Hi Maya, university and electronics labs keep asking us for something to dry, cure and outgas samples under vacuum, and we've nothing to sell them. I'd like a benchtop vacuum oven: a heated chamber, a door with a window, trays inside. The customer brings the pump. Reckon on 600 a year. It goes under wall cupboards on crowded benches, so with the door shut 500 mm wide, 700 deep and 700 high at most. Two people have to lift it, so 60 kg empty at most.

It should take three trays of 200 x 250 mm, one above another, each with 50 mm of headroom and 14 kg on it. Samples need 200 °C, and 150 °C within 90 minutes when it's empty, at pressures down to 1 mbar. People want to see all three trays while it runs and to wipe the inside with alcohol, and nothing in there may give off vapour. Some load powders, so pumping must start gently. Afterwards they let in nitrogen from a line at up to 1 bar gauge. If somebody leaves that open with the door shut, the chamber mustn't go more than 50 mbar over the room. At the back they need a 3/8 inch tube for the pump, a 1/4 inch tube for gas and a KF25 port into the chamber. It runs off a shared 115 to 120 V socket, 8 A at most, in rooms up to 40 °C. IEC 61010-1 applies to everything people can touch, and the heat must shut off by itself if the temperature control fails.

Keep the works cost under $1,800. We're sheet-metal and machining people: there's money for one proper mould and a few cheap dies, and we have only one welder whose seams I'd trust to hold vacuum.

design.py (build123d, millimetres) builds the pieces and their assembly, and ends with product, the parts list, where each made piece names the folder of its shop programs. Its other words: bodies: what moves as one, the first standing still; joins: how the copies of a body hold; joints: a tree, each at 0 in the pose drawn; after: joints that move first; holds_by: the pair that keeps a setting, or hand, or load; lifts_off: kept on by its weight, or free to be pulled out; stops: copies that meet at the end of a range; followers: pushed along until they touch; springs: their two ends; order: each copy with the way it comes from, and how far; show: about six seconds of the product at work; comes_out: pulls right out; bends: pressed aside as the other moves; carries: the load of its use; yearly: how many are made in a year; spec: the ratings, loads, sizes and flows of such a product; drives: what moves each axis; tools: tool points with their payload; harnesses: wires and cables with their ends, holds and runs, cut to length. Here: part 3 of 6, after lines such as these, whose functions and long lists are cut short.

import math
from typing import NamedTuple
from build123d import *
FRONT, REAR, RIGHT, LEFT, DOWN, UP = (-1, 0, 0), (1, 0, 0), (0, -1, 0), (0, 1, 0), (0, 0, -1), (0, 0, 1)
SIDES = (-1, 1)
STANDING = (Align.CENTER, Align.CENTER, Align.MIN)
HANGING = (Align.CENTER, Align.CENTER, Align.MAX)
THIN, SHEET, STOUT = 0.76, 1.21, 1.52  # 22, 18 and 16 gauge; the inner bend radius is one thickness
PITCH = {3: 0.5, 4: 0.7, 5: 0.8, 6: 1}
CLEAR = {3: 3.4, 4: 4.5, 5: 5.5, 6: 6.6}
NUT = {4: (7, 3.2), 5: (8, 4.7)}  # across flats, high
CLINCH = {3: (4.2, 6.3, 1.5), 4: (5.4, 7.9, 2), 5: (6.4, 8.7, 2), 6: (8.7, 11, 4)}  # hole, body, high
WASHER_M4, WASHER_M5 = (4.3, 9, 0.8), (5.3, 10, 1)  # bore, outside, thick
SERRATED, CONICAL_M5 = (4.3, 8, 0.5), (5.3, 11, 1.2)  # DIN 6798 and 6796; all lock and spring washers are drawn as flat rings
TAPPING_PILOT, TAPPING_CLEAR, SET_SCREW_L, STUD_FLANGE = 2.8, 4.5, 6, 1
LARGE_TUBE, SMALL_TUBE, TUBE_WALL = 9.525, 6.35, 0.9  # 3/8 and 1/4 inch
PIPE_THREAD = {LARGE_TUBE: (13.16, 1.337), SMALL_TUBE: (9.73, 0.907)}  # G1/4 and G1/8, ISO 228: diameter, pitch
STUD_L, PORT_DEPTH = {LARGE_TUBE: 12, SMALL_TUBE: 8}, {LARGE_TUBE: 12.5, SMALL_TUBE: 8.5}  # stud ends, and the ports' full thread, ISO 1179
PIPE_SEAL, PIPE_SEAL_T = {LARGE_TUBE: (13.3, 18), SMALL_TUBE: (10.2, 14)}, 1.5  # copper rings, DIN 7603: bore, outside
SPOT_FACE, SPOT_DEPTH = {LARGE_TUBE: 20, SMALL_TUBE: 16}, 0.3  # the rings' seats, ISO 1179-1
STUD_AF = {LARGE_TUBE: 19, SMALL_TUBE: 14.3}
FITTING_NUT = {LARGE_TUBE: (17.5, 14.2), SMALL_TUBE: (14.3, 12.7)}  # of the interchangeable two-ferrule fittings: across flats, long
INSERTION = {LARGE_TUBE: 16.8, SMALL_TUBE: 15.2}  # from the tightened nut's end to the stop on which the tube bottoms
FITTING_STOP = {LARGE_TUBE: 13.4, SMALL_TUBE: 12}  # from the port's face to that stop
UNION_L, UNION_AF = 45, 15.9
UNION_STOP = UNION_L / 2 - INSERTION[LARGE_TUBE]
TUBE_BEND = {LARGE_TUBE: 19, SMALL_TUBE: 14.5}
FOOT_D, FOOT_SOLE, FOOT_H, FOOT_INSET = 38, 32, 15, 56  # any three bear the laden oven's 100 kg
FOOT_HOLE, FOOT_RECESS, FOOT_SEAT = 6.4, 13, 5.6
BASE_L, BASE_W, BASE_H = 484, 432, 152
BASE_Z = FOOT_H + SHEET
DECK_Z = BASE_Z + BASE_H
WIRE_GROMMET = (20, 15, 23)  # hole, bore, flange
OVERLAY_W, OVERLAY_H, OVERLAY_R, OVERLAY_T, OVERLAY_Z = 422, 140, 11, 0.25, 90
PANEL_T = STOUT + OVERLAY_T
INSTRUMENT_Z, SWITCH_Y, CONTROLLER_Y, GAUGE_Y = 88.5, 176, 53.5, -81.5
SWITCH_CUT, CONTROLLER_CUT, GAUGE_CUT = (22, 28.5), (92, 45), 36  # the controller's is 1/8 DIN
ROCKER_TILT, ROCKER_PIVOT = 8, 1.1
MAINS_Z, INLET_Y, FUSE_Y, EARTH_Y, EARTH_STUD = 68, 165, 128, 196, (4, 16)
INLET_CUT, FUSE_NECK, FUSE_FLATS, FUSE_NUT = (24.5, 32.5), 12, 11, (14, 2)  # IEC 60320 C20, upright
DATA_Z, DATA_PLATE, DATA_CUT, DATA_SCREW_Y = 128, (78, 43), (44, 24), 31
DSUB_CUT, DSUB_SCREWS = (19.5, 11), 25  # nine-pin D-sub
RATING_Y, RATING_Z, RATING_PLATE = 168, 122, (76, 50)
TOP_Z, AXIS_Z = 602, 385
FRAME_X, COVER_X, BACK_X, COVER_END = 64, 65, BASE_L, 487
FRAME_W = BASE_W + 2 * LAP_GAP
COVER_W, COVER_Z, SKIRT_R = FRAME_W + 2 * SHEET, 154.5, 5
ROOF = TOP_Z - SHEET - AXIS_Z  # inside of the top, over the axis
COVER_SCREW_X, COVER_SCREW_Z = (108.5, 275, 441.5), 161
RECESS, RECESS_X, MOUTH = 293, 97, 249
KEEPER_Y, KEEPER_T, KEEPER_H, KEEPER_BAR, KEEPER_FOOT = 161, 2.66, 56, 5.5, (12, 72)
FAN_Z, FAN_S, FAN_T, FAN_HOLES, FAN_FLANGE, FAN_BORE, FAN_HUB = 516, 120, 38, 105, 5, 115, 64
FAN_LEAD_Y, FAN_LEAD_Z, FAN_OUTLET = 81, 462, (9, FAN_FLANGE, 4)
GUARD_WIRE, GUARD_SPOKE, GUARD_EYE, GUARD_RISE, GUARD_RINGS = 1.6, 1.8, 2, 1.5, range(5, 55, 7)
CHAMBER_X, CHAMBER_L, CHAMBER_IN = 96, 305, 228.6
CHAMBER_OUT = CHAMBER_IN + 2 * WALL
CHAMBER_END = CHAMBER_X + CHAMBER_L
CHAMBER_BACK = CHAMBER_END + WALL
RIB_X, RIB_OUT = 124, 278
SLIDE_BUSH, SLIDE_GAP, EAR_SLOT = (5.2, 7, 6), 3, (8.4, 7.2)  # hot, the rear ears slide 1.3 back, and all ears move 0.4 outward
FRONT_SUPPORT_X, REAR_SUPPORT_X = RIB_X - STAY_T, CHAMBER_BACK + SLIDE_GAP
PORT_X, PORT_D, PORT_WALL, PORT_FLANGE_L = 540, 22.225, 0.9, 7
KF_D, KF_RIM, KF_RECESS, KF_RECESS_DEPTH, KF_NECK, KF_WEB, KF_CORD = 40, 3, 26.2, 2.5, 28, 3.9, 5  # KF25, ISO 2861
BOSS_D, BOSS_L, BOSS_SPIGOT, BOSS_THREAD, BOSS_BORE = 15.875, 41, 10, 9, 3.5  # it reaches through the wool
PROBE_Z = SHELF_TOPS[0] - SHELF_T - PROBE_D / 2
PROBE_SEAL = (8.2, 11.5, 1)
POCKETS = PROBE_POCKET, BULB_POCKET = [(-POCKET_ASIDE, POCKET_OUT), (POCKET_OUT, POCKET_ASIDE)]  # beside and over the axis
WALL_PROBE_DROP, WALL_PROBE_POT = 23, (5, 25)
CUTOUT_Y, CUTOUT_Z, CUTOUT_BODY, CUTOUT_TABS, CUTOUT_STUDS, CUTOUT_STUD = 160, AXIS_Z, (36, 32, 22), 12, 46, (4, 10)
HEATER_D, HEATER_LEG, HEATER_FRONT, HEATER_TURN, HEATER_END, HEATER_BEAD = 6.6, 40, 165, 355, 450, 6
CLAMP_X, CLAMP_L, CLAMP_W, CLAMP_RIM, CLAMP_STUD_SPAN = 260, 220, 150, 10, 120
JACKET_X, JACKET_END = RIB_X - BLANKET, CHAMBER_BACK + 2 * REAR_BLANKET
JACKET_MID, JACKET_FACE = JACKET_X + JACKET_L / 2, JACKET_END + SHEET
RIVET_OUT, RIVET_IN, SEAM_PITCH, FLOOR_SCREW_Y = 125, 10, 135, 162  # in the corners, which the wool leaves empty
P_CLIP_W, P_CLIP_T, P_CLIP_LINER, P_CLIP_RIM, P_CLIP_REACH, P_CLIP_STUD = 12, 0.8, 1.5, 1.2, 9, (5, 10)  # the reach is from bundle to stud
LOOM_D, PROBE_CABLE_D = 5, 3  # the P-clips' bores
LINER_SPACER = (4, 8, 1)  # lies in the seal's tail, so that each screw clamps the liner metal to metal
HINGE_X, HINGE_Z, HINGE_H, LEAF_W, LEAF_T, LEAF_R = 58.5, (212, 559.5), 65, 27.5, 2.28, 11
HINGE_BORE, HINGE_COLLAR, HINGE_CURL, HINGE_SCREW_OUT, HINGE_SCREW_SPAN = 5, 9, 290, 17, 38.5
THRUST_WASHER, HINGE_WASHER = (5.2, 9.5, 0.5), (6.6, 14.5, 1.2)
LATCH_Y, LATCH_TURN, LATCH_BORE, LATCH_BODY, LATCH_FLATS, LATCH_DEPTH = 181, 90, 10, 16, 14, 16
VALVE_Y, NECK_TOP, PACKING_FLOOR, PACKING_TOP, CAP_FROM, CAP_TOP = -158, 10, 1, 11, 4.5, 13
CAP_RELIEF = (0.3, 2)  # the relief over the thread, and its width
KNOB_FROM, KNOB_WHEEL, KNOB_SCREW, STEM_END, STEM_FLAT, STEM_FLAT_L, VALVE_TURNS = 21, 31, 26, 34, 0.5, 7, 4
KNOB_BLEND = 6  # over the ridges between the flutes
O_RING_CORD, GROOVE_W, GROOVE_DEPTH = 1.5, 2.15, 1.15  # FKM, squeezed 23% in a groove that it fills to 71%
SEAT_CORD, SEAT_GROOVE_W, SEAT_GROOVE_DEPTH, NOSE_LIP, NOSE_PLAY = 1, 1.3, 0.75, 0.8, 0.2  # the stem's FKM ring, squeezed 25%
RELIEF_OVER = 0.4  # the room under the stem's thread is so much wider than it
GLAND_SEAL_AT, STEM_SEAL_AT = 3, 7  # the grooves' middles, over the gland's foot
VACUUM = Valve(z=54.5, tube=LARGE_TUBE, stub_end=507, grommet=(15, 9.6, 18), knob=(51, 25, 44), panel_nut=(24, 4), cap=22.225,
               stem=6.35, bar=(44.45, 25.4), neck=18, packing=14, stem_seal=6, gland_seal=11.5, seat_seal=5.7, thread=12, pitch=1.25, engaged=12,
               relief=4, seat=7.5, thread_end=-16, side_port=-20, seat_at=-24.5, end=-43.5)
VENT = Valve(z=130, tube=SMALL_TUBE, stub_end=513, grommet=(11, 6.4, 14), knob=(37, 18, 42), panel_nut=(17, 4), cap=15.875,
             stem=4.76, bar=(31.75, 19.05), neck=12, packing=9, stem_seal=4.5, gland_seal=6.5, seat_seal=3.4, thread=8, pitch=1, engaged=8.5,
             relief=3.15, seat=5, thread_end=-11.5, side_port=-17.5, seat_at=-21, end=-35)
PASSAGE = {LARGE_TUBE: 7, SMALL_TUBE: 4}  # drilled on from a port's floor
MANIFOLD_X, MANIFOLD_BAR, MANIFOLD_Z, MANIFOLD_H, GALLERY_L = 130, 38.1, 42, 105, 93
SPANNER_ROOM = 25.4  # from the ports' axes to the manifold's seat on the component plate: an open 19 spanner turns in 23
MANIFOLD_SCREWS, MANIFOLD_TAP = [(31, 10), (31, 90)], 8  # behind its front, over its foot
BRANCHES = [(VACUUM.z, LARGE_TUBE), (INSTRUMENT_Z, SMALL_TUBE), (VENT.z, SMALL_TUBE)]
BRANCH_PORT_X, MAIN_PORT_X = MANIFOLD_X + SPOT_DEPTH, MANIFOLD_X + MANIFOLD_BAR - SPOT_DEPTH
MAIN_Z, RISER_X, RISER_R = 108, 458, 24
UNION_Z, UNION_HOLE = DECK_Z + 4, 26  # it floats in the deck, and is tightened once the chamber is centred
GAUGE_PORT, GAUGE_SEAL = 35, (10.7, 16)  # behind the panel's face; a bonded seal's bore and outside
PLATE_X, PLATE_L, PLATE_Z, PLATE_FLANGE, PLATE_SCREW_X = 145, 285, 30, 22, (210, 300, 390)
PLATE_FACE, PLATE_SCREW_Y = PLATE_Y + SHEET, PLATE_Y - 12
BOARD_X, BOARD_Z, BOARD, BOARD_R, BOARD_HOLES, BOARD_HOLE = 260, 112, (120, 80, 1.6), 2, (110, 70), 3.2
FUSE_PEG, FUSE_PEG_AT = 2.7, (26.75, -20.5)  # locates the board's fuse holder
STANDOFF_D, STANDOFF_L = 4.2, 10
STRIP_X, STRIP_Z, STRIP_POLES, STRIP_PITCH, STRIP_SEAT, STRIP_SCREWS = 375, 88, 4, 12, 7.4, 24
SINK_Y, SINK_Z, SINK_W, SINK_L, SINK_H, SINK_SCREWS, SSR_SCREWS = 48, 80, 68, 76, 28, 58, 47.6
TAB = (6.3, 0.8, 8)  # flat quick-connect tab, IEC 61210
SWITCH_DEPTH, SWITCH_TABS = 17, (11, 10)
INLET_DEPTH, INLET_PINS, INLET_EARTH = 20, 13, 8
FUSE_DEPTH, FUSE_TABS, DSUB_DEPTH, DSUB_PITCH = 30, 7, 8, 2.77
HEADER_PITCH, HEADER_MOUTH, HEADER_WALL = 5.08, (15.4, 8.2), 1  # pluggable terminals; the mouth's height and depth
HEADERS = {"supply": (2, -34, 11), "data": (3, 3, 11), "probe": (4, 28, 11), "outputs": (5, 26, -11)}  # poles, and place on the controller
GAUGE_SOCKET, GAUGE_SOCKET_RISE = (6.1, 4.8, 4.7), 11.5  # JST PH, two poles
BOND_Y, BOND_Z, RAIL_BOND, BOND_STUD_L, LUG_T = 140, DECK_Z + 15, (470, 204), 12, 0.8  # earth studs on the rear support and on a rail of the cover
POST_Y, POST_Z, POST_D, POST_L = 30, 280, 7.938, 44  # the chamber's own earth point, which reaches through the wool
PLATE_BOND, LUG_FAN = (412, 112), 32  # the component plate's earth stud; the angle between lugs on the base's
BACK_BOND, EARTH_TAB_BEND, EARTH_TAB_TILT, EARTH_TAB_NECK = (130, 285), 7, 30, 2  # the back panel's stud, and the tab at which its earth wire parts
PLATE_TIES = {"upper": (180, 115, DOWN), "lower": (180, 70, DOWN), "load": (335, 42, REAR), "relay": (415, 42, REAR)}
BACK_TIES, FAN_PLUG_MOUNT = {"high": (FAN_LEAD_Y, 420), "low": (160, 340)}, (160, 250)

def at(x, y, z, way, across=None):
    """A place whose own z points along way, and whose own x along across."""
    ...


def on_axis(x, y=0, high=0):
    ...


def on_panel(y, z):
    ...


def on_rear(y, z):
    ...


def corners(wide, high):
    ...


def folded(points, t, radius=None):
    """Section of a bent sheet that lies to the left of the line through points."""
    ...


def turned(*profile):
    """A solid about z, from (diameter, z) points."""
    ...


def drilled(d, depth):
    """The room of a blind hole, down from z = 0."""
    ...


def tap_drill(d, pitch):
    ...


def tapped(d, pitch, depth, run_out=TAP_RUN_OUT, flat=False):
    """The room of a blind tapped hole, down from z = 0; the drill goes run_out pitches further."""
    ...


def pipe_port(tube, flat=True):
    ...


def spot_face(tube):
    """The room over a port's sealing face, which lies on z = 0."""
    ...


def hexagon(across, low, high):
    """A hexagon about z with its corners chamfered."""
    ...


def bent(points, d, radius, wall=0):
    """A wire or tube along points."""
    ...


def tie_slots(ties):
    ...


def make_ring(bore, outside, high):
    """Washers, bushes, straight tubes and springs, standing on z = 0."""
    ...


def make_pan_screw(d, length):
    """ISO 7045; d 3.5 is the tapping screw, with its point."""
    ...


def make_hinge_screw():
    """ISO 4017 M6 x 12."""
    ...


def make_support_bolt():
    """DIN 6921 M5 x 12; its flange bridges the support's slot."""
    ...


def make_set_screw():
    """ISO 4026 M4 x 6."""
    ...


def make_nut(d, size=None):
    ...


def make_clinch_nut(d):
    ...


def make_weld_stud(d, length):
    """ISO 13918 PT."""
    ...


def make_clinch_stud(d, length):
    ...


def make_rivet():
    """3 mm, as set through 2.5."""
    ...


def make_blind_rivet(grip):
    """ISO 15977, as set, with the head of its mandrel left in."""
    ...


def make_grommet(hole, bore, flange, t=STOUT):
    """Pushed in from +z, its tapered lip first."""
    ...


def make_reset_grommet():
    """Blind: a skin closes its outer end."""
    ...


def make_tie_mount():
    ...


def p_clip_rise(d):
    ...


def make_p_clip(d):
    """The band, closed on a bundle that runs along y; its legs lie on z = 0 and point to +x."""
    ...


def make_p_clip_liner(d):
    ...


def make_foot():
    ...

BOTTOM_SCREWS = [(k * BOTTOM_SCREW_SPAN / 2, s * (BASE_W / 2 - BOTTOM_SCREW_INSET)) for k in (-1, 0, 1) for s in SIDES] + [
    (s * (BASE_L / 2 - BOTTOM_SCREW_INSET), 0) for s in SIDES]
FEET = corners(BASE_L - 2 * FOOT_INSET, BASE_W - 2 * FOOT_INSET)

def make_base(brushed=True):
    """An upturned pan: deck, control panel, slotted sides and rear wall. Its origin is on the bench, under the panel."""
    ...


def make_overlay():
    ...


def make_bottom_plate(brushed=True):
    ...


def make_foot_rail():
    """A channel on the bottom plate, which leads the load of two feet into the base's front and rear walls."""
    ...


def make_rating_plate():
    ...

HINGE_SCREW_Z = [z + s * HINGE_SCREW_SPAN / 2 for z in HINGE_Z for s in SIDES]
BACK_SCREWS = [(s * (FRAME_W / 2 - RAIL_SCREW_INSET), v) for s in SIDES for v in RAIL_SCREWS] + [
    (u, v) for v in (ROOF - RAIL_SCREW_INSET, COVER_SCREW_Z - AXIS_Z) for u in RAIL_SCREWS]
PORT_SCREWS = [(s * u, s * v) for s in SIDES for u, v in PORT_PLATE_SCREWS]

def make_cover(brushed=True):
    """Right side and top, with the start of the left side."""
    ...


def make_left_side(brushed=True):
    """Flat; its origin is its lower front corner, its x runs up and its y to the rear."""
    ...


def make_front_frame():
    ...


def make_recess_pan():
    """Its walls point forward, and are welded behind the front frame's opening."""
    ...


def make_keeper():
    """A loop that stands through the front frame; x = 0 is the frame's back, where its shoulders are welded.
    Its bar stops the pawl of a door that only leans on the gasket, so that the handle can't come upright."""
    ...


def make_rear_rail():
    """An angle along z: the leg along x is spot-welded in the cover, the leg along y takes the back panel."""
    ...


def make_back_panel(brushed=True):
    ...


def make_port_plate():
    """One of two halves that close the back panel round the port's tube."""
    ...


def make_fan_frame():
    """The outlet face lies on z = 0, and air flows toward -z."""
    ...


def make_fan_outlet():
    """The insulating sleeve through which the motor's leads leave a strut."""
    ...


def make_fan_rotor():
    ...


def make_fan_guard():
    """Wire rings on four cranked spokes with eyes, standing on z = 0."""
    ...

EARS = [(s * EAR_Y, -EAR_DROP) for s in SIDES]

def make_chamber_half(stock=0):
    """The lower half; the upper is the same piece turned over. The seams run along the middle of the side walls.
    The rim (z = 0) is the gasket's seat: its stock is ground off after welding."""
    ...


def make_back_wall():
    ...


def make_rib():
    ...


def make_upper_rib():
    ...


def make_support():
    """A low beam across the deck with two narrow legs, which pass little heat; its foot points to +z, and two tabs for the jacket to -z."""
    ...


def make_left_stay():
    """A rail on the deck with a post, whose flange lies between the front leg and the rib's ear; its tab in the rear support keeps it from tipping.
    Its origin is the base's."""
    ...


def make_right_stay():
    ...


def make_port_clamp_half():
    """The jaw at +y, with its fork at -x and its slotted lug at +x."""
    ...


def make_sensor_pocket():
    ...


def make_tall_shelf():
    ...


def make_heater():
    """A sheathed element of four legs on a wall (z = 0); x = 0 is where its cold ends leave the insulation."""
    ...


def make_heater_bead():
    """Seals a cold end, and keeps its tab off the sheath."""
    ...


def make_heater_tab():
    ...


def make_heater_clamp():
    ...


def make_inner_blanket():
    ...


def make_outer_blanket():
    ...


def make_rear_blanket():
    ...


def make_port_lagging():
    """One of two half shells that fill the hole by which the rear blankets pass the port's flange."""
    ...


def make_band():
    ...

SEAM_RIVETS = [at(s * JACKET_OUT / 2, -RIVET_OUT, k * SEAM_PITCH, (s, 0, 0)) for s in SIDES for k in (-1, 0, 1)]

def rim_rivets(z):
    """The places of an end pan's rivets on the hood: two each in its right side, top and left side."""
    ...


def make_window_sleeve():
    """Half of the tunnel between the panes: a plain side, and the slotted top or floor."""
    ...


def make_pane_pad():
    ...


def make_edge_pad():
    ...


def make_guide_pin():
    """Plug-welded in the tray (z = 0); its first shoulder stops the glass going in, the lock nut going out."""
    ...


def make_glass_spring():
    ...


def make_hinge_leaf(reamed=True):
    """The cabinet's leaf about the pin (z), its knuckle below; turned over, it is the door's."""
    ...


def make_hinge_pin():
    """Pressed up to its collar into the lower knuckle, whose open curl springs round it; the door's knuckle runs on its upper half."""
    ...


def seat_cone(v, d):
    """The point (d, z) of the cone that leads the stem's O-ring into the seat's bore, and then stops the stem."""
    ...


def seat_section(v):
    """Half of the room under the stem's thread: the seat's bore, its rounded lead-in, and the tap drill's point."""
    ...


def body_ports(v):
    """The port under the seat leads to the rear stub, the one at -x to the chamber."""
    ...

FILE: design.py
def valve_body(v):
    """The panel's face is z = 0."""
    with BuildPart() as part:
        with Locations((0, 0, v.end)):
            Box(*v.bar, -PANEL_T - v.end, align=STANDING)
            Cylinder(v.neck / 2, NECK_TOP - v.end, align=STANDING)
        chamfer(part.edges().group_by(Axis.Z)[-1], 0.7)
        add(turned((0, v.thread_end), (v.thread, v.thread_end), (v.thread, PACKING_FLOOR), (v.packing, PACKING_FLOOR),
                   (v.packing, NECK_TOP - 1), (v.packing + 0.8, NECK_TOP), (0, NECK_TOP)), mode=Mode.SUBTRACT)
        revolve(seat_section(v), Axis.Z, mode=Mode.SUBTRACT)
        with Locations((0, 0, v.thread_end)):
            Cylinder((v.thread + RELIEF_OVER) / 2, v.relief, align=HANGING, mode=Mode.SUBTRACT)
        with Locations(body_ports(v)):
            add(pipe_port(v.tube), mode=Mode.SUBTRACT)
        with Locations(body_ports(v)[1]):
            add(spot_face(v.tube), mode=Mode.SUBTRACT)
            Hole(PASSAGE[v.tube] / 2, v.bar[0] / 2 - SPOT_DEPTH)
    return part.part


def stem_thread(v):
    """Where the stem's thread starts and ends when shut; wide open, its upper end meets the gland."""
    top = PACKING_FLOOR - VALVE_TURNS * v.pitch
    return top - v.engaged, top


def seat_seal_at(v):
    """The middle of the groove in the stem's nose, when shut."""
    return round(seat_cone(v, v.seat)[1] - NOSE_LIP - SEAT_GROOVE_W / 2, 1)


def valve_stem(v):
    """Drawn shut: the O-ring on its nose seals in the seat's bore, and its cone is only the stop."""
    low, top = stem_thread(v)
    nose, tip, plug, lead = v.seat - NOSE_PLAY, seat_seal_at(v) - SEAT_GROOVE_W / 2 - NOSE_LIP, v.seat + 1.5, 0.7 * v.pitch
    with BuildPart() as part:
        add(turned((0, tip), (nose - 0.6, tip), (nose, tip + 0.3), seat_cone(v, nose), seat_cone(v, plug), (plug, low),
                   (v.thread, low + (v.thread - plug) / 2), (v.thread, top - lead), (v.thread - 2 * lead, top), (v.stem, top),
                   (v.stem, STEM_END - 1), (v.stem - 0.8, STEM_END), (0, STEM_END)))
        with Locations((0, 0, seat_seal_at(v) - SEAT_GROOVE_W / 2)):
            add(make_ring(v.seat - 2 * SEAT_GROOVE_DEPTH, v.seat, SEAT_GROOVE_W), mode=Mode.SUBTRACT)
        with Locations((0, STEM_FLAT - v.stem / 2, KNOB_SCREW)):  # flat for the knob's set screw
            Box(v.stem, v.stem, STEM_FLAT_L, align=(Align.CENTER, Align.MAX, Align.CENTER), mode=Mode.SUBTRACT)
    return part.part


def packing_nut(v):
    """Holds the gland on its shoulder, metal to metal."""
    over, relief = CAP_RELIEF
    with BuildPart() as part:
        add(hexagon(v.cap, CAP_FROM, CAP_TOP))
        with Locations((0, 0, PACKING_TOP)):
            Cylinder(v.neck / 2, PACKING_TOP, align=HANGING, mode=Mode.SUBTRACT)
            Cylinder((v.neck + over) / 2, relief, align=HANGING, mode=Mode.SUBTRACT)
        Hole(round(v.stem + 0.4, 1) / 2)
    return part.part


def gland(v):
    """Guides the stem, and carries the packing: one O-ring against the body's bore and one round the stem."""
    with BuildPart() as part:
        add(make_ring(round(v.stem + 0.12, 1), v.packing - 0.1, PACKING_TOP - PACKING_FLOOR))
        chamfer(part.edges().filter_by(GeomType.CIRCLE), 0.3)
        with Locations((0, 0, GLAND_SEAL_AT - GROOVE_W / 2)):
            add(make_ring(v.packing - 2 * GROOVE_DEPTH, v.packing, GROOVE_W), mode=Mode.SUBTRACT)
        with Locations((0, 0, STEM_SEAL_AT)):
            Cylinder(v.stem / 2 + GROOVE_DEPTH, GROOVE_W, mode=Mode.SUBTRACT)
    return part.part


def stub(v):
    """Straight from the valve out through the rear wall, where a hose or fitting of its inch size goes on."""
    return tube(v.tube, v.stub_end + OVERLAY_T + v.end - FITTING_STOP[v.tube])


def tube(d, length):
    return make_ring(d - 2 * TUBE_WALL, d, length)


def branch_x(v):
    return -OVERLAY_T - v.side_port


def branch(v):
    """From the valve's side port round to the manifold; its origin is where the two legs' axes meet."""
    stop = FITTING_STOP[v.tube]
    return bent([(0, VALVE_Y + v.bar[0] / 2 - SPOT_DEPTH + stop - GAUGE_Y, 0), (0, 0, 0), (BRANCH_PORT_X - stop - branch_x(v), 0, 0)],
                v.tube, TUBE_BEND[v.tube], TUBE_WALL)


def make_vacuum_valve_body():
    return valve_body(VACUUM)


def make_vacuum_valve_stem():
    return valve_stem(VACUUM)


def make_vacuum_packing_nut():
    return packing_nut(VACUUM)


def make_vacuum_gland():
    return gland(VACUUM)


def make_vacuum_stub():
    return stub(VACUUM)


def make_vacuum_branch():
    return branch(VACUUM)


def make_vent_valve_body():
    return valve_body(VENT)


def make_vent_valve_stem():
    return valve_stem(VENT)


def make_vent_packing_nut():
    return packing_nut(VENT)


def make_vent_gland():
    return gland(VENT)


def make_vent_stub():
    return stub(VENT)


def make_vent_branch():
    return branch(VENT)


GAUGE_TUBE_X = GAUGE_PORT - OVERLAY_T + FITTING_STOP[SMALL_TUBE]


def make_gauge_tube():
    return tube(SMALL_TUBE, BRANCH_PORT_X - FITTING_STOP[SMALL_TUBE] - GAUGE_TUBE_X)


def make_main_tube():
    """From the manifold to the rear and up to the union; its legs give as the chamber is centred and grows. Its origin is where their axes meet."""
    return bent([(MAIN_PORT_X + FITTING_STOP[LARGE_TUBE] - RISER_X, 0, 0), (0, 0, 0), (0, 0, UNION_Z - UNION_STOP - MAIN_Z)],
                LARGE_TUBE, TUBE_BEND[LARGE_TUBE], TUBE_WALL)


def make_manifold():
    """An upright gallery, plugged on top, with three ports in front and one behind; its origin is under the front face, in line with the ports."""
    ports = [(at(SPOT_DEPTH, 0, z - MANIFOLD_Z, FRONT), d) for z, d in BRANCHES] + [(at(MANIFOLD_BAR - SPOT_DEPTH, 0, MAIN_Z - MANIFOLD_Z, REAR), LARGE_TUBE)]
    plug, pitch = PIPE_THREAD[LARGE_TUBE]
    with BuildPart() as part:
        with Locations((0, SPANNER_ROOM)):
            Box(MANIFOLD_BAR, MANIFOLD_BAR, MANIFOLD_H, align=(Align.MIN, Align.MAX, Align.MIN))
        with Locations((MANIFOLD_BAR / 2, 0, MANIFOLD_H - SPOT_DEPTH)):
            add(spot_face(LARGE_TUBE), mode=Mode.SUBTRACT)
            add(drilled(tap_drill(plug, pitch), GALLERY_L), mode=Mode.SUBTRACT)
            Hole(plug / 2, PORT_DEPTH[LARGE_TUBE])
        for place, d in ports:
            with Locations(place):
                add(spot_face(d), mode=Mode.SUBTRACT)
                add(pipe_port(d, flat=False), mode=Mode.SUBTRACT)
                Hole(PASSAGE[d] / 2, MANIFOLD_BAR / 2)
        with Locations([at(x, SPANNER_ROOM, z, LEFT) for x, z in MANIFOLD_SCREWS]):
            add(tapped(4, PITCH[4], MANIFOLD_TAP), mode=Mode.SUBTRACT)
    return part.part


def make_knob(v):
    """A domed wheel with eight shallow flutes, on a hub with a brass insert."""
    wheel, hub, top = v.knob
    with BuildPart() as part:
        with BuildSketch(Plane.XZ) as profile:
            with BuildLine():
                Polyline((0, top), (0, KNOB_FROM), (hub / 2 - 0.5, KNOB_FROM), (hub / 2, KNOB_WHEEL), (wheel / 2, KNOB_WHEEL + 1), (wheel / 2, top - 3))
                TangentArc((0, top), (wheel / 2, top - 3), tangent=(1, 0))
            make_face()
            fillet(profile.vertices().group_by(Axis.X)[-1], 2.5)
        revolve(axis=Axis.Z)
        with BuildSketch() as grip:
            Circle(wheel)
            with PolarLocations(1.46 * wheel, 8, 22.5):
                Circle(wheel, mode=Mode.SUBTRACT)
            fillet(grip.vertices(), KNOB_BLEND)
        extrude(amount=top, mode=Mode.INTERSECT)
        Cylinder(v.stem / 2 + 0.03, STEM_END, align=STANDING, mode=Mode.SUBTRACT)
        with Locations(at(0, 0, KNOB_SCREW, RIGHT)):
            Cylinder(2, hub, align=STANDING, mode=Mode.SUBTRACT)  # M4
    return part.part


def compression_end(d, stop):
    """The threaded end of a fitting with its nut and ferrules, up from z = 0; the tube bottoms at stop."""
    (across, length), top = FITTING_NUT[d], stop + INSERTION[d]
    with BuildPart() as part:
        Cylinder(d / 2 + 2.4, top - length, align=STANDING)
        add(hexagon(across, top - length, top))
        with Locations((0, 0, stop)):
            Cylinder(d / 2, INSERTION[d], align=STANDING, mode=Mode.SUBTRACT)
    return part.part


def make_connector(d):
    """Compression fitting with a male pipe thread; the port's face is z = 0, and its shoulder bears on a sealing ring."""
    with BuildPart() as part:
        add(compression_end(d, FITTING_STOP[d]))
        split(bisect_by=Plane.XY.offset(PIPE_SEAL_T))
        add(hexagon(STUD_AF[d], PIPE_SEAL_T, 7.5))
        with Locations((0, 0, PIPE_SEAL_T)):
            Cylinder(PIPE_THREAD[d][0] / 2, STUD_L[d], align=HANGING)
        Hole(d / 2 - TUBE_WALL)
    return part.part


def make_union():
    """Straight, about z = 0."""
    with BuildPart() as part:
        add(hexagon(UNION_AF, -3, 3))
        with Locations(at(0, 0, 0, UP, REAR), at(0, 0, 0, DOWN, REAR)):
            add(compression_end(LARGE_TUBE, UNION_STOP))
        Hole(LARGE_TUBE / 2 - TUBE_WALL)
    return part.part


def make_pipe_plug():
    """DIN 910, with its collar on a sealing ring."""
    with BuildPart() as part:
        add(hexagon(13, PIPE_SEAL_T, PIPE_SEAL_T + 9))
        with Locations((0, 0, PIPE_SEAL_T)):
            Cylinder(PIPE_SEAL[LARGE_TUBE][1] / 2, 3, align=STANDING)
            Cylinder(PIPE_THREAD[LARGE_TUBE][0] / 2, STUD_L[LARGE_TUBE], align=HANGING)
    return part.part

# ======== Electrics
def make_component_plate():
    """Hangs from the deck between plumbing and electrics. Its flange points away from the board, so that a driver reaches the screws from below.
    Its origin is the base's."""
    top = DECK_Z - STOUT
    with BuildPart() as part:
        extrude(Plane.YZ.offset(PLATE_X) * folded([(PLATE_FACE, PLATE_Z), (PLATE_FACE, top), (PLATE_FACE - PLATE_FLANGE, top)], SHEET), PLATE_L, REAR)
        with BuildSketch(Plane.XZ.offset(-PLATE_FACE)):
            with Locations((MANIFOLD_X, MANIFOLD_Z)), Locations(MANIFOLD_SCREWS):
                Circle(CLEAR[4] / 2)
            with Locations((BOARD_X, BOARD_Z)), GridLocations(*BOARD_HOLES, 2, 2):
                Circle(STANDOFF_D / 2)
            with Locations((STRIP_X, STRIP_Z)), GridLocations(STRIP_SCREWS, 0, 2, 1):
                Circle(CLINCH[3][0] / 2)
            with Locations(PLATE_BOND):
                Circle(EARTH_STUD[0] / 2)
            add(tie_slots(PLATE_TIES))
        extrude(amount=SHEET, mode=Mode.SUBTRACT)
        with Locations([(x, PLATE_SCREW_Y, top) for x in PLATE_SCREW_X]):  # wide, so that the plate finds the manifold
            Hole(CLEAR[5] / 2)
    return part.part


def make_relay_board():
    """Carries the 12 V supply and its fuse, the limit relay, the fan relay and their terminals."""
    with BuildPart() as part:
        with BuildSketch():
            RectangleRounded(*BOARD[:2], BOARD_R)
        extrude(amount=BOARD[2])
        with GridLocations(*BOARD_HOLES, 2, 2):
            Hole(BOARD_HOLE / 2)
        with Locations(FUSE_PEG_AT):
            Hole(FUSE_PEG / 2)
    return part.part


SINK_BASE, SINK_SPINE, SINK_FIN, SINK_FINS, SINK_R, SINK_TAP = 6, 10, 2.5, (14, 23.4, 32.75), 1, 8.5


def heat_sink_section():
    with BuildSketch() as section:
        Rectangle(SINK_SPINE, SINK_H, align=(Align.CENTER, Align.MIN))
        with Locations((0, SINK_H)):
            Rectangle(SINK_W, SINK_BASE, align=(Align.CENTER, Align.MAX))
            with Locations([(s * x, 0) for s in SIDES for x in SINK_FINS]):
                Rectangle(SINK_FIN, SINK_H - 3, align=(Align.CENTER, Align.MAX))
        fillet(section.vertices(), SINK_R)
    return section.sketch


def make_heat_sink():
    """Its spine is screwed to the rear wall (z = 0), fins upright; the solid-state relay sits on top."""
    with BuildPart() as part:
        extrude(Plane.XZ * heat_sink_section(), SINK_L / 2, both=True)
        with Locations([at(0, s * SINK_SCREWS / 2, 0, DOWN) for s in SIDES] + [at(0, s * SSR_SCREWS / 2, SINK_H, UP) for s in SIDES]):
            add(tapped(4, PITCH[4], SINK_TAP), mode=Mode.SUBTRACT)
    return part.part


SSR_BASE, SSR_SEAT, SSR_TERMINALS = 3, 14, (48.6, 25.4)


def make_ssr_base():
    with BuildPart() as part:
        with BuildSketch():
            RectangleRounded(60, 45, 2)
        extrude(amount=SSR_BASE)
        with GridLocations(SSR_SCREWS, 0, 2, 1):
            Hole(CLEAR[4] / 2)
    return part.part


def make_ssr_body():
    with BuildPart() as part:
        with BuildSketch(Plane.XY.offset(SSR_BASE)):
            RectangleRounded(59, 44, 2)
            with GridLocations(SSR_SCREWS + 10, 0, 2, 1):
                SlotOverall(20, 10, mode=Mode.SUBTRACT)
        extrude(amount=20)
        with Locations((0, 0, SSR_SEAT)), GridLocations(*SSR_TERMINALS, 2, 2):
            Box(12, 11, 10, align=STANDING, mode=Mode.SUBTRACT)
    return part.part


def screw_terminal(long, wide, head):
    with BuildPart() as part:
        Box(long, wide, 1, align=STANDING)
        Cylinder(head / 2, 3.2, align=STANDING)
        with Locations((0, 0, 3.2)):
            Box(head, 0.9, 2, mode=Mode.SUBTRACT)
    return part.part


def make_ssr_terminals():
    """Mains at -x, control at +x."""
    with BuildPart() as part, Locations((0, 0, SSR_SEAT)), GridLocations(*SSR_TERMINALS, 2, 2):
        add(screw_terminal(10, 9, 7))
    return part.part


BEZEL, CONTROLLER_BODY, CONTROLLER_FACE = (101, 53, 14), (91.4, 44.4, 90), (88, 46, 0.8)


def header_rooms(more):
    """The mouths of the controller's terminal headers, grown by more."""
    high, deep = HEADER_MOUTH
    with BuildPart() as part:
        for poles, u, v in HEADERS.values():
            with Locations((u, v, -CONTROLLER_BODY[2])):
                Box(poles * HEADER_PITCH + 0.4 + 2 * more, high + 2 * more, deep + more, align=STANDING)
    return part.part


def make_controller():
    wide, high, deep = CONTROLLER_BODY
    with BuildPart() as part:
        with BuildSketch():
            RectangleRounded(*BEZEL[:2], 3)
        extrude(amount=BEZEL[2])
        fillet(part.edges().group_by(Axis.Z)[-1], 2.5)
        with Locations((0, 0, BEZEL[2])):
            Box(*CONTROLLER_FACE, align=HANGING, mode=Mode.SUBTRACT)
        Box(wide, high, deep, align=HANGING)
        add(header_rooms(HEADER_WALL), mode=Mode.SUBTRACT)
    return part.part


def make_controller_face():
    """The display on the left; five keys and a slider on the right."""
    with BuildPart() as part, Locations((0, 0, BEZEL[2])):
        Box(*CONTROLLER_FACE, align=HANGING)
        with Locations((-25, -1)):
            Box(31, 31, 0.6, mode=Mode.SUBTRACT)
        with Locations((9, 14), (25, 14), (9, 0), (9, -14), (25, -14)):
            Box(10, 9, 0.8)
        with Locations((39, 0)):
            Box(5, 40, 0.6, mode=Mode.SUBTRACT)
    return part.part


def make_controller_terminals():
    with BuildPart() as part:
        add(header_rooms(HEADER_WALL))
        add(header_rooms(0), mode=Mode.SUBTRACT)
    return part.part


def make_controller_clamp():
    wide, high, _ = CONTROLLER_BODY
    with BuildPart() as part, Locations((0, 0, -PANEL_T)):
        Box(wide + 6, high + 6, 10, align=HANGING)
        Box(wide / 2, high + 3, 28, align=HANGING)  # tongues that catch on the body
        Box(wide, high, 28, align=HANGING, mode=Mode.SUBTRACT)
    return part.part


def snap_barbs(across, panel, wide):
    """Two barbs that spring out behind a panel, at the ends of a cut-out along y."""
    with BuildPart() as part:
        with BuildSketch(Plane.YZ):
            Polygon((across / 2 - 0.5, -panel), (across / 2 - 0.5, -panel - 8), (across / 2 + 0.6, -panel), align=None)
            mirror(about=Plane.YZ)
        extrude(amount=wide / 2, both=True)
    return part.part


GAUGE_BODY, GAUGE_DEPTH, GAUGE_PROUD = 30, 24, 6


def make_gauge():
    """Digital vacuum gauge with three keys, and a socket behind."""
    with BuildPart() as part:
        with Locations((0, 0, GAUGE_PROUD)):
            Box(GAUGE_BODY, GAUGE_BODY, GAUGE_DEPTH + GAUGE_PROUD, align=HANGING)
            with Locations((0, -9)), GridLocations(8.5, 0, 3, 1):
                Box(6.5, 4.5, 1.6)
        add(make_gauge_display(), mode=Mode.SUBTRACT)
        with Locations((0, GAUGE_SOCKET_RISE, -GAUGE_DEPTH)):
            Box(*GAUGE_SOCKET, align=STANDING, mode=Mode.SUBTRACT)
    return part.part


def make_gauge_port():
    """G1/8, on the gauge's back."""
    with BuildPart() as part:
        add(hexagon(GAUGE_SEAL[1], -GAUGE_PORT, -GAUGE_DEPTH))
        with Locations(at(0, 0, -GAUGE_PORT, DOWN)):
            add(pipe_port(SMALL_TUBE), mode=Mode.SUBTRACT)
    return part.part


def make_gauge_display():
    with BuildPart() as part, Locations((0, 5.5, GAUGE_PROUD)):
        Box(26, 14, 0.8, align=HANGING)
    return part.part


def make_gauge_bezel():
    with BuildPart() as part:
        Box(40, 40, 4, align=STANDING)
        chamfer(part.edges().group_by(Axis.Z)[-1], 1)
        Box(GAUGE_CUT - 0.3, GAUGE_CUT - 0.3, 14, align=HANGING)
        add(snap_barbs(GAUGE_CUT, PANEL_T, 12))
        Box(GAUGE_BODY, GAUGE_BODY, 40, mode=Mode.SUBTRACT)
    return part.part


def make_power_switch():
    """Two-pole rocker switch, upright, with four 6.3 tabs."""
    wide, high = SWITCH_CUT
    with BuildPart() as part:
        with BuildSketch():
            RectangleRounded(25, 31, 1)
        extrude(amount=2 * ROCKER_PIVOT)
        chamfer(part.edges().group_by(Axis.Z)[-1], 0.5)
        Box(wide - 0.3, high - 0.3, SWITCH_DEPTH, align=HANGING)
        add(snap_barbs(high, PANEL_T, 10))
        with Locations((0, 0, -5.6)):
            Box(wide - 1.7, high - 2.3, 10, align=STANDING, mode=Mode.SUBTRACT)
        with Locations(at(0, 0, ROCKER_PIVOT, REAR)):
            Cylinder(0.65, wide - 0.8, mode=Mode.SUBTRACT)
        with Locations((0, SWITCH_TABS[1] / 2, -SWITCH_DEPTH)), GridLocations(*SWITCH_TABS, 2, 2):
            Box(*TAB, align=HANGING)
    return part.part


def make_power_rocker():
    """Level, about its pivot."""
    wide, r = SWITCH_CUT[0], SWITCH_CUT[1] / 2 - 1.3
    end = 1.4 + r * math.tan(math.radians(ROCKER_TILT))
    with BuildPart() as part:
        with BuildSketch(Plane.YZ):
            Circle(r)
            Polygon((0, 1.4), (-r, end), (-r, -2), (r, -2), (r, end), align=None, mode=Mode.INTERSECT)
        extrude(amount=wide / 2 - 1, both=True)
        Cylinder(0.6, wide - 0.9, rotation=(0, 90, 0))
    return part.part


INLET_POLES = {"L": (-INLET_EARTH / 2, INLET_PINS / 2), "N": (-INLET_EARTH / 2, -INLET_PINS / 2), "PE": (INLET_EARTH / 2, 0)}


def make_mains_inlet():
    """IEC 60320 C20, snap-in, upright."""
    with BuildPart() as part:
        with BuildSketch():
            RectangleRounded(INLET_CUT[0] + 3, INLET_CUT[1] + 3, 2)
        extrude(amount=3)
        with BuildSketch():
            RectangleRounded(INLET_CUT[0] - 0.4, INLET_CUT[1] - 0.4, 2.3)
        extrude(amount=-INLET_DEPTH)
        add(snap_barbs(INLET_CUT[1], STOUT, 8))
        with BuildSketch(Plane.XY.offset(3)):
            RectangleRounded(21, 29, 3.5)
        extrude(amount=-20.5, mode=Mode.SUBTRACT)
        with Locations((0, 0, -INLET_DEPTH)), Locations(*INLET_POLES.values()):
            Box(2, 5, 17.5, align=STANDING)
            Box(*TAB, align=HANGING)
    return part.part


def make_fuse_holder():
    """For a 5 x 20 fuse, with a slotted cap and an M12 x 1 neck, whose flats keep it from turning."""
    with BuildPart() as part:
        add(turned((0, -FUSE_DEPTH), (10, -FUSE_DEPTH), (10, -10), (FUSE_NECK, -10), (FUSE_NECK, 0), (15.5, 0), (15.5, 3), (13, 3), (12.5, 11), (0, 11)))
        with GridLocations(FUSE_FLATS + FUSE_NECK, 0, 2, 1):
            Box(FUSE_NECK, FUSE_NECK, FUSE_DEPTH, align=HANGING, mode=Mode.SUBTRACT)
        with Locations((0, 0, 11)):
            Box(9, 1.4, 3, mode=Mode.SUBTRACT)
        with Locations((0, 0, -FUSE_DEPTH)), GridLocations(0, FUSE_TABS, 1, 2):
            Box(*TAB, align=HANGING)
    return part.part


def make_data_socket():
    """Nine-pin D-sub socket; its flange lies behind the plate, under z = 0, and has two M3 bushes."""
    with BuildPart() as part:
        with BuildSketch():
            RectangleRounded(31, 12.5, 1)
        extrude(amount=-1)
        Box(19, 10.5, DSUB_DEPTH, align=HANGING)
        with BuildSketch() as shell:
            Trapezoid(17, 8, 80, rotation=180)
            fillet(shell.vertices(), 2)
        extrude(amount=6)
        with GridLocations(DSUB_SCREWS, 0, 2, 1):
            Cylinder(2.6, 5, align=HANGING)
            Hole(1.5)
        for count, y in ((5, 1.42), (4, -1.42)):
            with Locations((0, y, 6)), GridLocations(DSUB_PITCH, 0, count, 1):
                Hole(0.55, 5)
    return part.part


def make_jack_screw():
    with BuildPart() as part:
        add(hexagon(5, 0, 4.8))
        Cylinder(1.5, 6, align=HANGING)
        with Locations((0, 0, 4.8)):
            Hole(1.4, 4)
    return part.part


EARTH_TAB_LEG = Pos(EARTH_TAB_BEND, 0, 0) * Rot(0, -EARTH_TAB_TILT, 0)


def make_earth_tab():
    """An M4 eye on z = 0, with a quick-connect tab bent up from it."""
    tip = (EARTH_TAB_LEG * Pos(EARTH_TAB_NECK + TAB[2], 0, 0)).position
    with BuildPart() as part:
        extrude(Plane.XZ * folded([(0, 0), (EARTH_TAB_BEND, 0), (tip.X, tip.Z)], TAB[1]), TAB[0] / 2, both=True)
        Cylinder(WASHER_M4[1] / 2, TAB[1], align=STANDING)
        Hole(WASHER_M4[0] / 2)
    return part.part


STRIP_W, STRIP_AXIS, STRIP_ROWS = 19, 3.9, 9.6


def make_terminal_strip():
    with BuildPart() as part:
        Box(STRIP_POLES * STRIP_PITCH - 3, 5.6, 2.5, align=STANDING)
        with GridLocations(STRIP_PITCH, 0, STRIP_POLES, 1):
            Box(STRIP_PITCH - 1, STRIP_W, STRIP_SEAT, align=STANDING)
            with GridLocations(0, STRIP_ROWS, 1, 2):
                Cylinder(3.45, 15.5, align=STANDING)
                with Locations((0, 0, STRIP_AXIS)):
                    Cylinder(2.5, 15.5, align=STANDING, mode=Mode.SUBTRACT)
            with Locations(at(0, 0, STRIP_AXIS, LEFT)):
                Hole(2.7)
        with GridLocations(STRIP_PITCH, 0, STRIP_POLES - 1, 1):
            Hole(1.6)
    return part.part


def make_terminal_strip_contacts():
    with BuildPart() as part, GridLocations(STRIP_PITCH, 0, STRIP_POLES, 1):
        with Locations(at(0, -7.5, STRIP_AXIS, LEFT)):
            add(make_ring(3.5, 5.4, 15))
        with GridLocations(0, STRIP_ROWS, 1, 2):
            add(turned((0, 5.8), (3, 5.8), (3, 11.9), (4.8, 11.9), (4.8, 14), (0, 14)))
            with Locations((0, 0, 14)):
                Box(5, 0.8, 1.8, mode=Mode.SUBTRACT)
    return part.part


# ======== Where repeated pieces go
WALL_WAYS = (UP, LEFT, DOWN, RIGHT)
FAN_X = BACK_X + SHEET + FAN_T


def round_axis(way, x, out):
    """A place out from the chamber's axis, facing that way."""
    return at(x, way[1] * out, AXIS_Z + way[2] * out, way, REAR)


def forward(x, y=0, high=0):
    return at(x, y, AXIS_Z + high, FRONT, RIGHT)


def on_plate(x, z, out=0):
    return at(x, PLATE_FACE + out, z, LEFT, REAR)


def on_hinge(leaf, y, way):
    """The screws' places on the door's leaves (-1) or the cabinet's (1)."""
    return [at(HINGE_X + leaf * HINGE_SCREW_OUT, y, z, way) for z in HINGE_SCREW_Z]


def valve_ports(v):
    return [on_panel(VALVE_Y, v.z) * port for port in body_ports(v)]


CONTROLLER, GAUGE, SWITCH = (on_panel(y, INSTRUMENT_Z) for y in (CONTROLLER_Y, GAUGE_Y, SWITCH_Y))
INLET, FUSE, DATA_PORT = on_rear(INLET_Y, MAINS_Z), on_rear(FUSE_Y, MAINS_Z), on_rear(0, DATA_Z)
SINK, STRIP = at(BASE_L - STOUT, SINK_Y, SINK_Z, FRONT, RIGHT), on_plate(STRIP_X, STRIP_Z)
SSR = SINK * Pos(0, 0, SINK_H) * Rot(0, 0, 90)
CUTOUT, PROBE_BOSS = on_axis(JACKET_FACE, CUTOUT_Y, CUTOUT_Z - AXIS_Z), on_axis(CHAMBER_BACK, 0, PROBE_Z - AXIS_Z)
WALL_PROBE = Pos(JACKET_FACE + p_clip_rise(WALL_PROBE_POT[0]), PROBE_POCKET[0], AXIS_Z + PROBE_POCKET[1])
PROBE = PROBE_BOSS * Pos(0, 0, BOSS_L + PROBE_SEAL[2])
HEATERS = [round_axis(way, HEATER_END, CHAMBER_OUT / 2) for way in WALL_WAYS]
COLD_ENDS = [place * at(0, s * 1.5 * HEATER_LEG, HEATER_D / 2, REAR, UP) for place in HEATERS for s in SIDES]
FAN = at(FAN_X, 0, FAN_Z, FRONT, DOWN)
EARTH = at(BASE_L - STOUT, EARTH_Y, MAINS_Z, FRONT)
EARTH_LUGS = [EARTH * Pos(0, 0, SERRATED[2] + k * (LUG_T + NUT[4][1])) for k in range(3)]  # the inlet's and the chamber's each have a nut of their own
PLATE_EARTH, PLATE_LUG = on_plate(*PLATE_BOND), on_plate(*PLATE_BOND, SERRATED[2])
BONDS = [*[at(REAR_SUPPORT_X + STOUT, y, BOND_Z, REAR) for y in (BOND_Y, -BOND_Y)],
         at(RAIL_BOND[0], STOUT - FRAME_W / 2, RAIL_BOND[1], LEFT), at(BACK_X, *BACK_BOND, FRONT, DOWN)]
BOND_LUGS = [place * Pos(0, 0, STUD_FLANGE + SERRATED[2]) for place in BONDS]
POST = on_axis(CHAMBER_BACK, POST_Y, POST_Z - AXIS_Z)
POST_LUG = POST * Pos(0, 0, POST_L + SERRATED[2])
EARTH_TAB = BOND_LUGS[3]
FAN_LUG = EARTH_TAB * Pos(0, 0, LUG_T + NUT[4][1])  # over the tab's own nut
FAN_SCREWS = [(u, v + FAN_Z - AXIS_Z) for u, v in corners(FAN_HOLES, FAN_HOLES)]
FAN_EARTH = FAN_SCREWS[2]  # the earth lug lies under this guard screw's nut, on a serrated washer that bites through the frame's paint
GUARD_NUT_X = FAN_X - FAN_FLANGE - SERRATED[2]

if __name__ == "__main__":
    tapping_screw, screw_m4, screw_m4_long, screw_m5 = make_pan_screw(3.5, 9.5), make_pan_screw(4, 8), make_pan_screw(4, 12), make_pan_screw(5, 10)
    screw_m3, screw_m3_long, ssr_screw, screw_m6 = make_pan_screw(3, 6), make_pan_screw(3, 12), make_pan_screw(4, 10), make_pan_screw(6, 12)
    nut_m4, nut_m5 = (make_nut(d) for d in NUT)
    clinch_m3, clinch_m4, clinch_m5, clinch_m6 = (make_clinch_nut(d) for d in CLINCH)
    washer_m4, washer_m5, hinge_washer, thrust_washer = (make_ring(*size) for size in (WASHER_M4, WASHER_M5, HINGE_WASHER, THRUST_WASHER))
    serrated, conical, liner_spacer = (make_ring(*size) for size in (SERRATED, CONICAL_M5, LINER_SPACER))
    heater_stud, liner_stud, bolt, hinge_screw = make_weld_stud(5, 16), make_weld_stud(5, 10), make_support_bolt(), make_hinge_screw()
    cutout_stud, earth_stud, slide_bush, pocket = make_clinch_stud(*CUTOUT_STUD), make_clinch_stud(*EARTH_STUD), make_ring(*SLIDE_BUSH), make_sensor_pocket()
    foot, rail, port_plate, half, support = make_foot(), make_rear_rail(), make_port_plate(), make_chamber_half(), make_support()
    heater, heater_clamp, pad, band, tall_shelf, rivet = make_heater(), make_heater_clamp(), make_rear_blanket(), make_band(), make_tall_shelf(), make_rivet()
    sleeve, pane_pad, edge_pad, guide_pin, spring = make_window_sleeve(), make_pane_pad(), make_edge_pad(), make_guide_pin(), make_glass_spring()
    leaf, hinge_pin, set_screw, standoff = make_hinge_leaf(), make_hinge_pin(), make_set_screw(), make_ring(3, STANDOFF_D, STANDOFF_L)
    large_connector, small_connector, wire_grommet = make_connector(LARGE_TUBE), make_connector(SMALL_TUBE), make_grommet(*WIRE_GROMMET)
    inner_blanket, outer_blanket, bond_stud, tie_mount = make_inner_blanket(), make_outer_blanket(), make_weld_stud(4, BOND_STUD_L), make_tie_mount()
    clamp_half, jack_screw, short_tapping_screw = make_port_clamp_half(), make_jack_screw(), make_pan_screw(3.5, 6.5)
    bead, heater_tab, lagging, foot_rail = make_heater_bead(), make_heater_tab(), make_port_lagging(), make_foot_rail()
    jacket_rivet, back_rivet = make_blind_rivet(2 * THIN), make_blind_rivet(THIN + SHEET)
    loom_clip, loom_clip_liner, clip_stud = make_p_clip(LOOM_D), make_p_clip_liner(LOOM_D), make_clinch_stud(*P_CLIP_STUD)
    cable_clip, cable_clip_liner = make_p_clip(PROBE_CABLE_D), make_p_clip_liner(PROBE_CABLE_D)
    large_seal, small_seal = (make_ring(*size, PIPE_SEAL_T) for size in PIPE_SEAL.values())

    supports = [forward(FRONT_SUPPORT_X), on_axis(REAR_SUPPORT_X)]
    ear_seats = [place * Pos(ear) for place in (forward(FRONT_SUPPORT_X - STOUT), on_axis(CHAMBER_BACK + SLIDE_BUSH[2])) for ear in EARS]
    heater_studs = [round_axis(way, CLAMP_X, CHAMBER_OUT / 2) * Pos(p) for way in WALL_WAYS for p in corners(CLAMP_STUD_SPAN, 2 * HEATER_LEG)]
    port_joint = at(PORT_X + KF_WEB / 2, 0, AXIS_Z, REAR, UP)
    latch = on_axis(0, LATCH_Y)
    sink_seats = [on_rear(SINK_Y, SINK_Z + s * SINK_SCREWS / 2) for s in SIDES]
    hinge_seats = [place for s in SIDES for place in on_hinge(s, -COVER_W / 2 - LEAF_T, RIGHT)]
    vacuum, vent = on_panel(VALVE_Y, VACUUM.z), on_panel(VALVE_Y, VENT.z)
    jacket_rivets = [on_axis(JACKET_MID) * place for place in SEAM_RIVETS] + [on_axis(JACKET_X) * place * Pos(0, 0, THIN) for place in rim_rivets(RIVET_IN)]
    manifold_ports = [at(BRANCH_PORT_X, GAUGE_Y, z, FRONT) for z, _ in BRANCHES]
    gallery = Pos(MANIFOLD_X + MANIFOLD_BAR / 2, GAUGE_Y, MANIFOLD_Z + MANIFOLD_H - SPOT_DEPTH)
    large_ports = [*valve_ports(VACUUM), manifold_ports[0], at(MAIN_PORT_X, GAUGE_Y, MAIN_Z, REAR)]
    small_ports = [*valve_ports(VENT), *manifold_ports[:0:-1], GAUGE * at(0, 0, -GAUGE_PORT, DOWN)]
    board = on_plate(BOARD_X, BOARD_Z, STANDOFF_L - SHEET) * Rot(0, 0, 180)

    assembly = Compound(children=[
        Location() * make_base(),  # Base-1
        at(-OVERLAY_T, 0, OVERLAY_Z, REAR, LEFT) * make_overlay(),  # Overlay-1
        Pos(BASE_L / 2, 0, FOOT_H) * make_bottom_plate(),  # Bottom plate-1
        *[at(BASE_L / 2 + x, y, FOOT_H, DOWN) * serrated for x, y in BOTTOM_SCREWS],  # Bottom washer
        *[at(BASE_L / 2 + x, y, FOOT_H - SERRATED[2], DOWN) * tapping_screw for x, y in BOTTOM_SCREWS],  # Bottom screw
        *[Pos(BASE_L / 2 + x, y, FOOT_H) * foot for x, y in FEET],  # Foot
        *[Pos(BASE_L / 2, s * (BASE_W / 2 - FOOT_INSET), BASE_Z) * foot_rail for s in SIDES],  # Foot rail
        *[Pos(BASE_L / 2 + x, y, BASE_Z + SHEET) * clinch_m6 for x, y in FEET],  # Foot nut
        *[at(BASE_L / 2 + x, y, FOOT_H - FOOT_SEAT, DOWN) * screw_m6 for x, y in FEET],  # Foot screw
        on_rear(RATING_Y, RATING_Z) * make_rating_plate(),  # Rating plate-1

        on_axis(COVER_X) * make_cover(),  # Cover-1
        at(COVER_X, FRAME_W / 2, COVER_Z, LEFT, UP) * make_left_side(),  # Left side-1
        on_axis(FRAME_X) * make_front_frame(),  # Front frame-1
        forward(RECESS_X + SHEET) * make_recess_pan(),  # Recess pan-1
        at(FRAME_X + SHEET, KEEPER_Y, AXIS_Z, RIGHT, REAR) * make_keeper(),  # Keeper-1
        *[round_axis(way, BACK_X, out) * Rot(90, 0, 180) * rail for way, out in ((RIGHT, FRAME_W / 2), (UP, ROOF), (LEFT, FRAME_W / 2))],  # Rear rail
        *[at(x, way[1] * COVER_W / 2, COVER_SCREW_Z, way) * tapping_screw for way in (RIGHT, LEFT) for x in COVER_SCREW_X],  # Cover screw
        on_axis(BACK_X) * make_back_panel(),  # Back panel-1
        *[on_axis(BACK_X + SHEET, *p) * tapping_screw for p in BACK_SCREWS],  # Back screw
        *[on_axis(BACK_X + SHEET) * Rot(0, 0, turn) * port_plate for turn in (0, 180)],  # Port plate
        *[on_axis(BACK_X + 2 * SHEET, *p) * serrated for p in PORT_SCREWS],  # Port plate washer
        *[on_axis(BACK_X + 2 * SHEET + SERRATED[2], *p) * short_tapping_screw for p in PORT_SCREWS],  # Port plate screw
        FAN * make_fan_frame(),  # Fan frame-1
        FAN * make_fan_outlet(),  # Fan lead outlet-1
        FAN * make_fan_rotor(),  # Fan rotor-1
        on_axis(FAN_X, 0, FAN_Z - AXIS_Z) * make_fan_guard(),  # Fan guard-1
        *[forward(BACK_X, *p) * screw_m4_long for p in FAN_SCREWS],  # Fan screw
        *[on_axis(BACK_X + SHEET + FAN_FLANGE, *p) * serrated for p in FAN_SCREWS],  # Fan washer
        *[on_axis(BACK_X + SHEET + FAN_FLANGE + SERRATED[2], *p) * nut_m4 for p in FAN_SCREWS],  # Fan nut
        *[on_axis(FAN_X + GUARD_EYE, *p) * screw_m4_long for p in FAN_SCREWS],  # Guard screw
        *[forward(FAN_X - FAN_FLANGE, *p) * serrated for p in FAN_SCREWS],  # Guard washer
        *[forward(GUARD_NUT_X - (LUG_T if p == FAN_EARTH else 0), *p) * nut_m4 for p in FAN_SCREWS],  # Guard nut
        at(BACK_X + SHEET, FAN_LEAD_Y, FAN_LEAD_Z, REAR) * make_grommet(*VENT.grommet, SHEET),  # Fan grommet-1
        at(BACK_X + SHEET, CUTOUT_Y, CUTOUT_Z, REAR) * make_reset_grommet(),  # Reset grommet-1
        *[at(BACK_X, y, z, FRONT, UP) * tie_mount for y, z in [*BACK_TIES.values(), FAN_PLUG_MOUNT]],  # Tie mount

        *[on_axis(CHAMBER_X) * Rot(0, 0, turn) * half for turn in (0, 180)],  # Chamber half
        on_axis(CHAMBER_END) * make_back_wall(),  # Back wall-1
        on_axis(RIB_X) * make_rib(),  # Rib-1
        on_axis(RIB_X) * make_upper_rib(),  # Upper rib-1
        *[place * support for place in supports],  # Support
        Location() * make_right_stay(),  # Right stay-1

        Location() * make_left_stay(),  # Left stay-1
        *[on_axis(CHAMBER_BACK, *ear) * slide_bush for ear in EARS],  # Slide bush
        *[place * conical for place in ear_seats],  # Support washer
        *[place * Pos(0, 0, CONICAL_M5[2]) * bolt for place in ear_seats],  # Support bolt
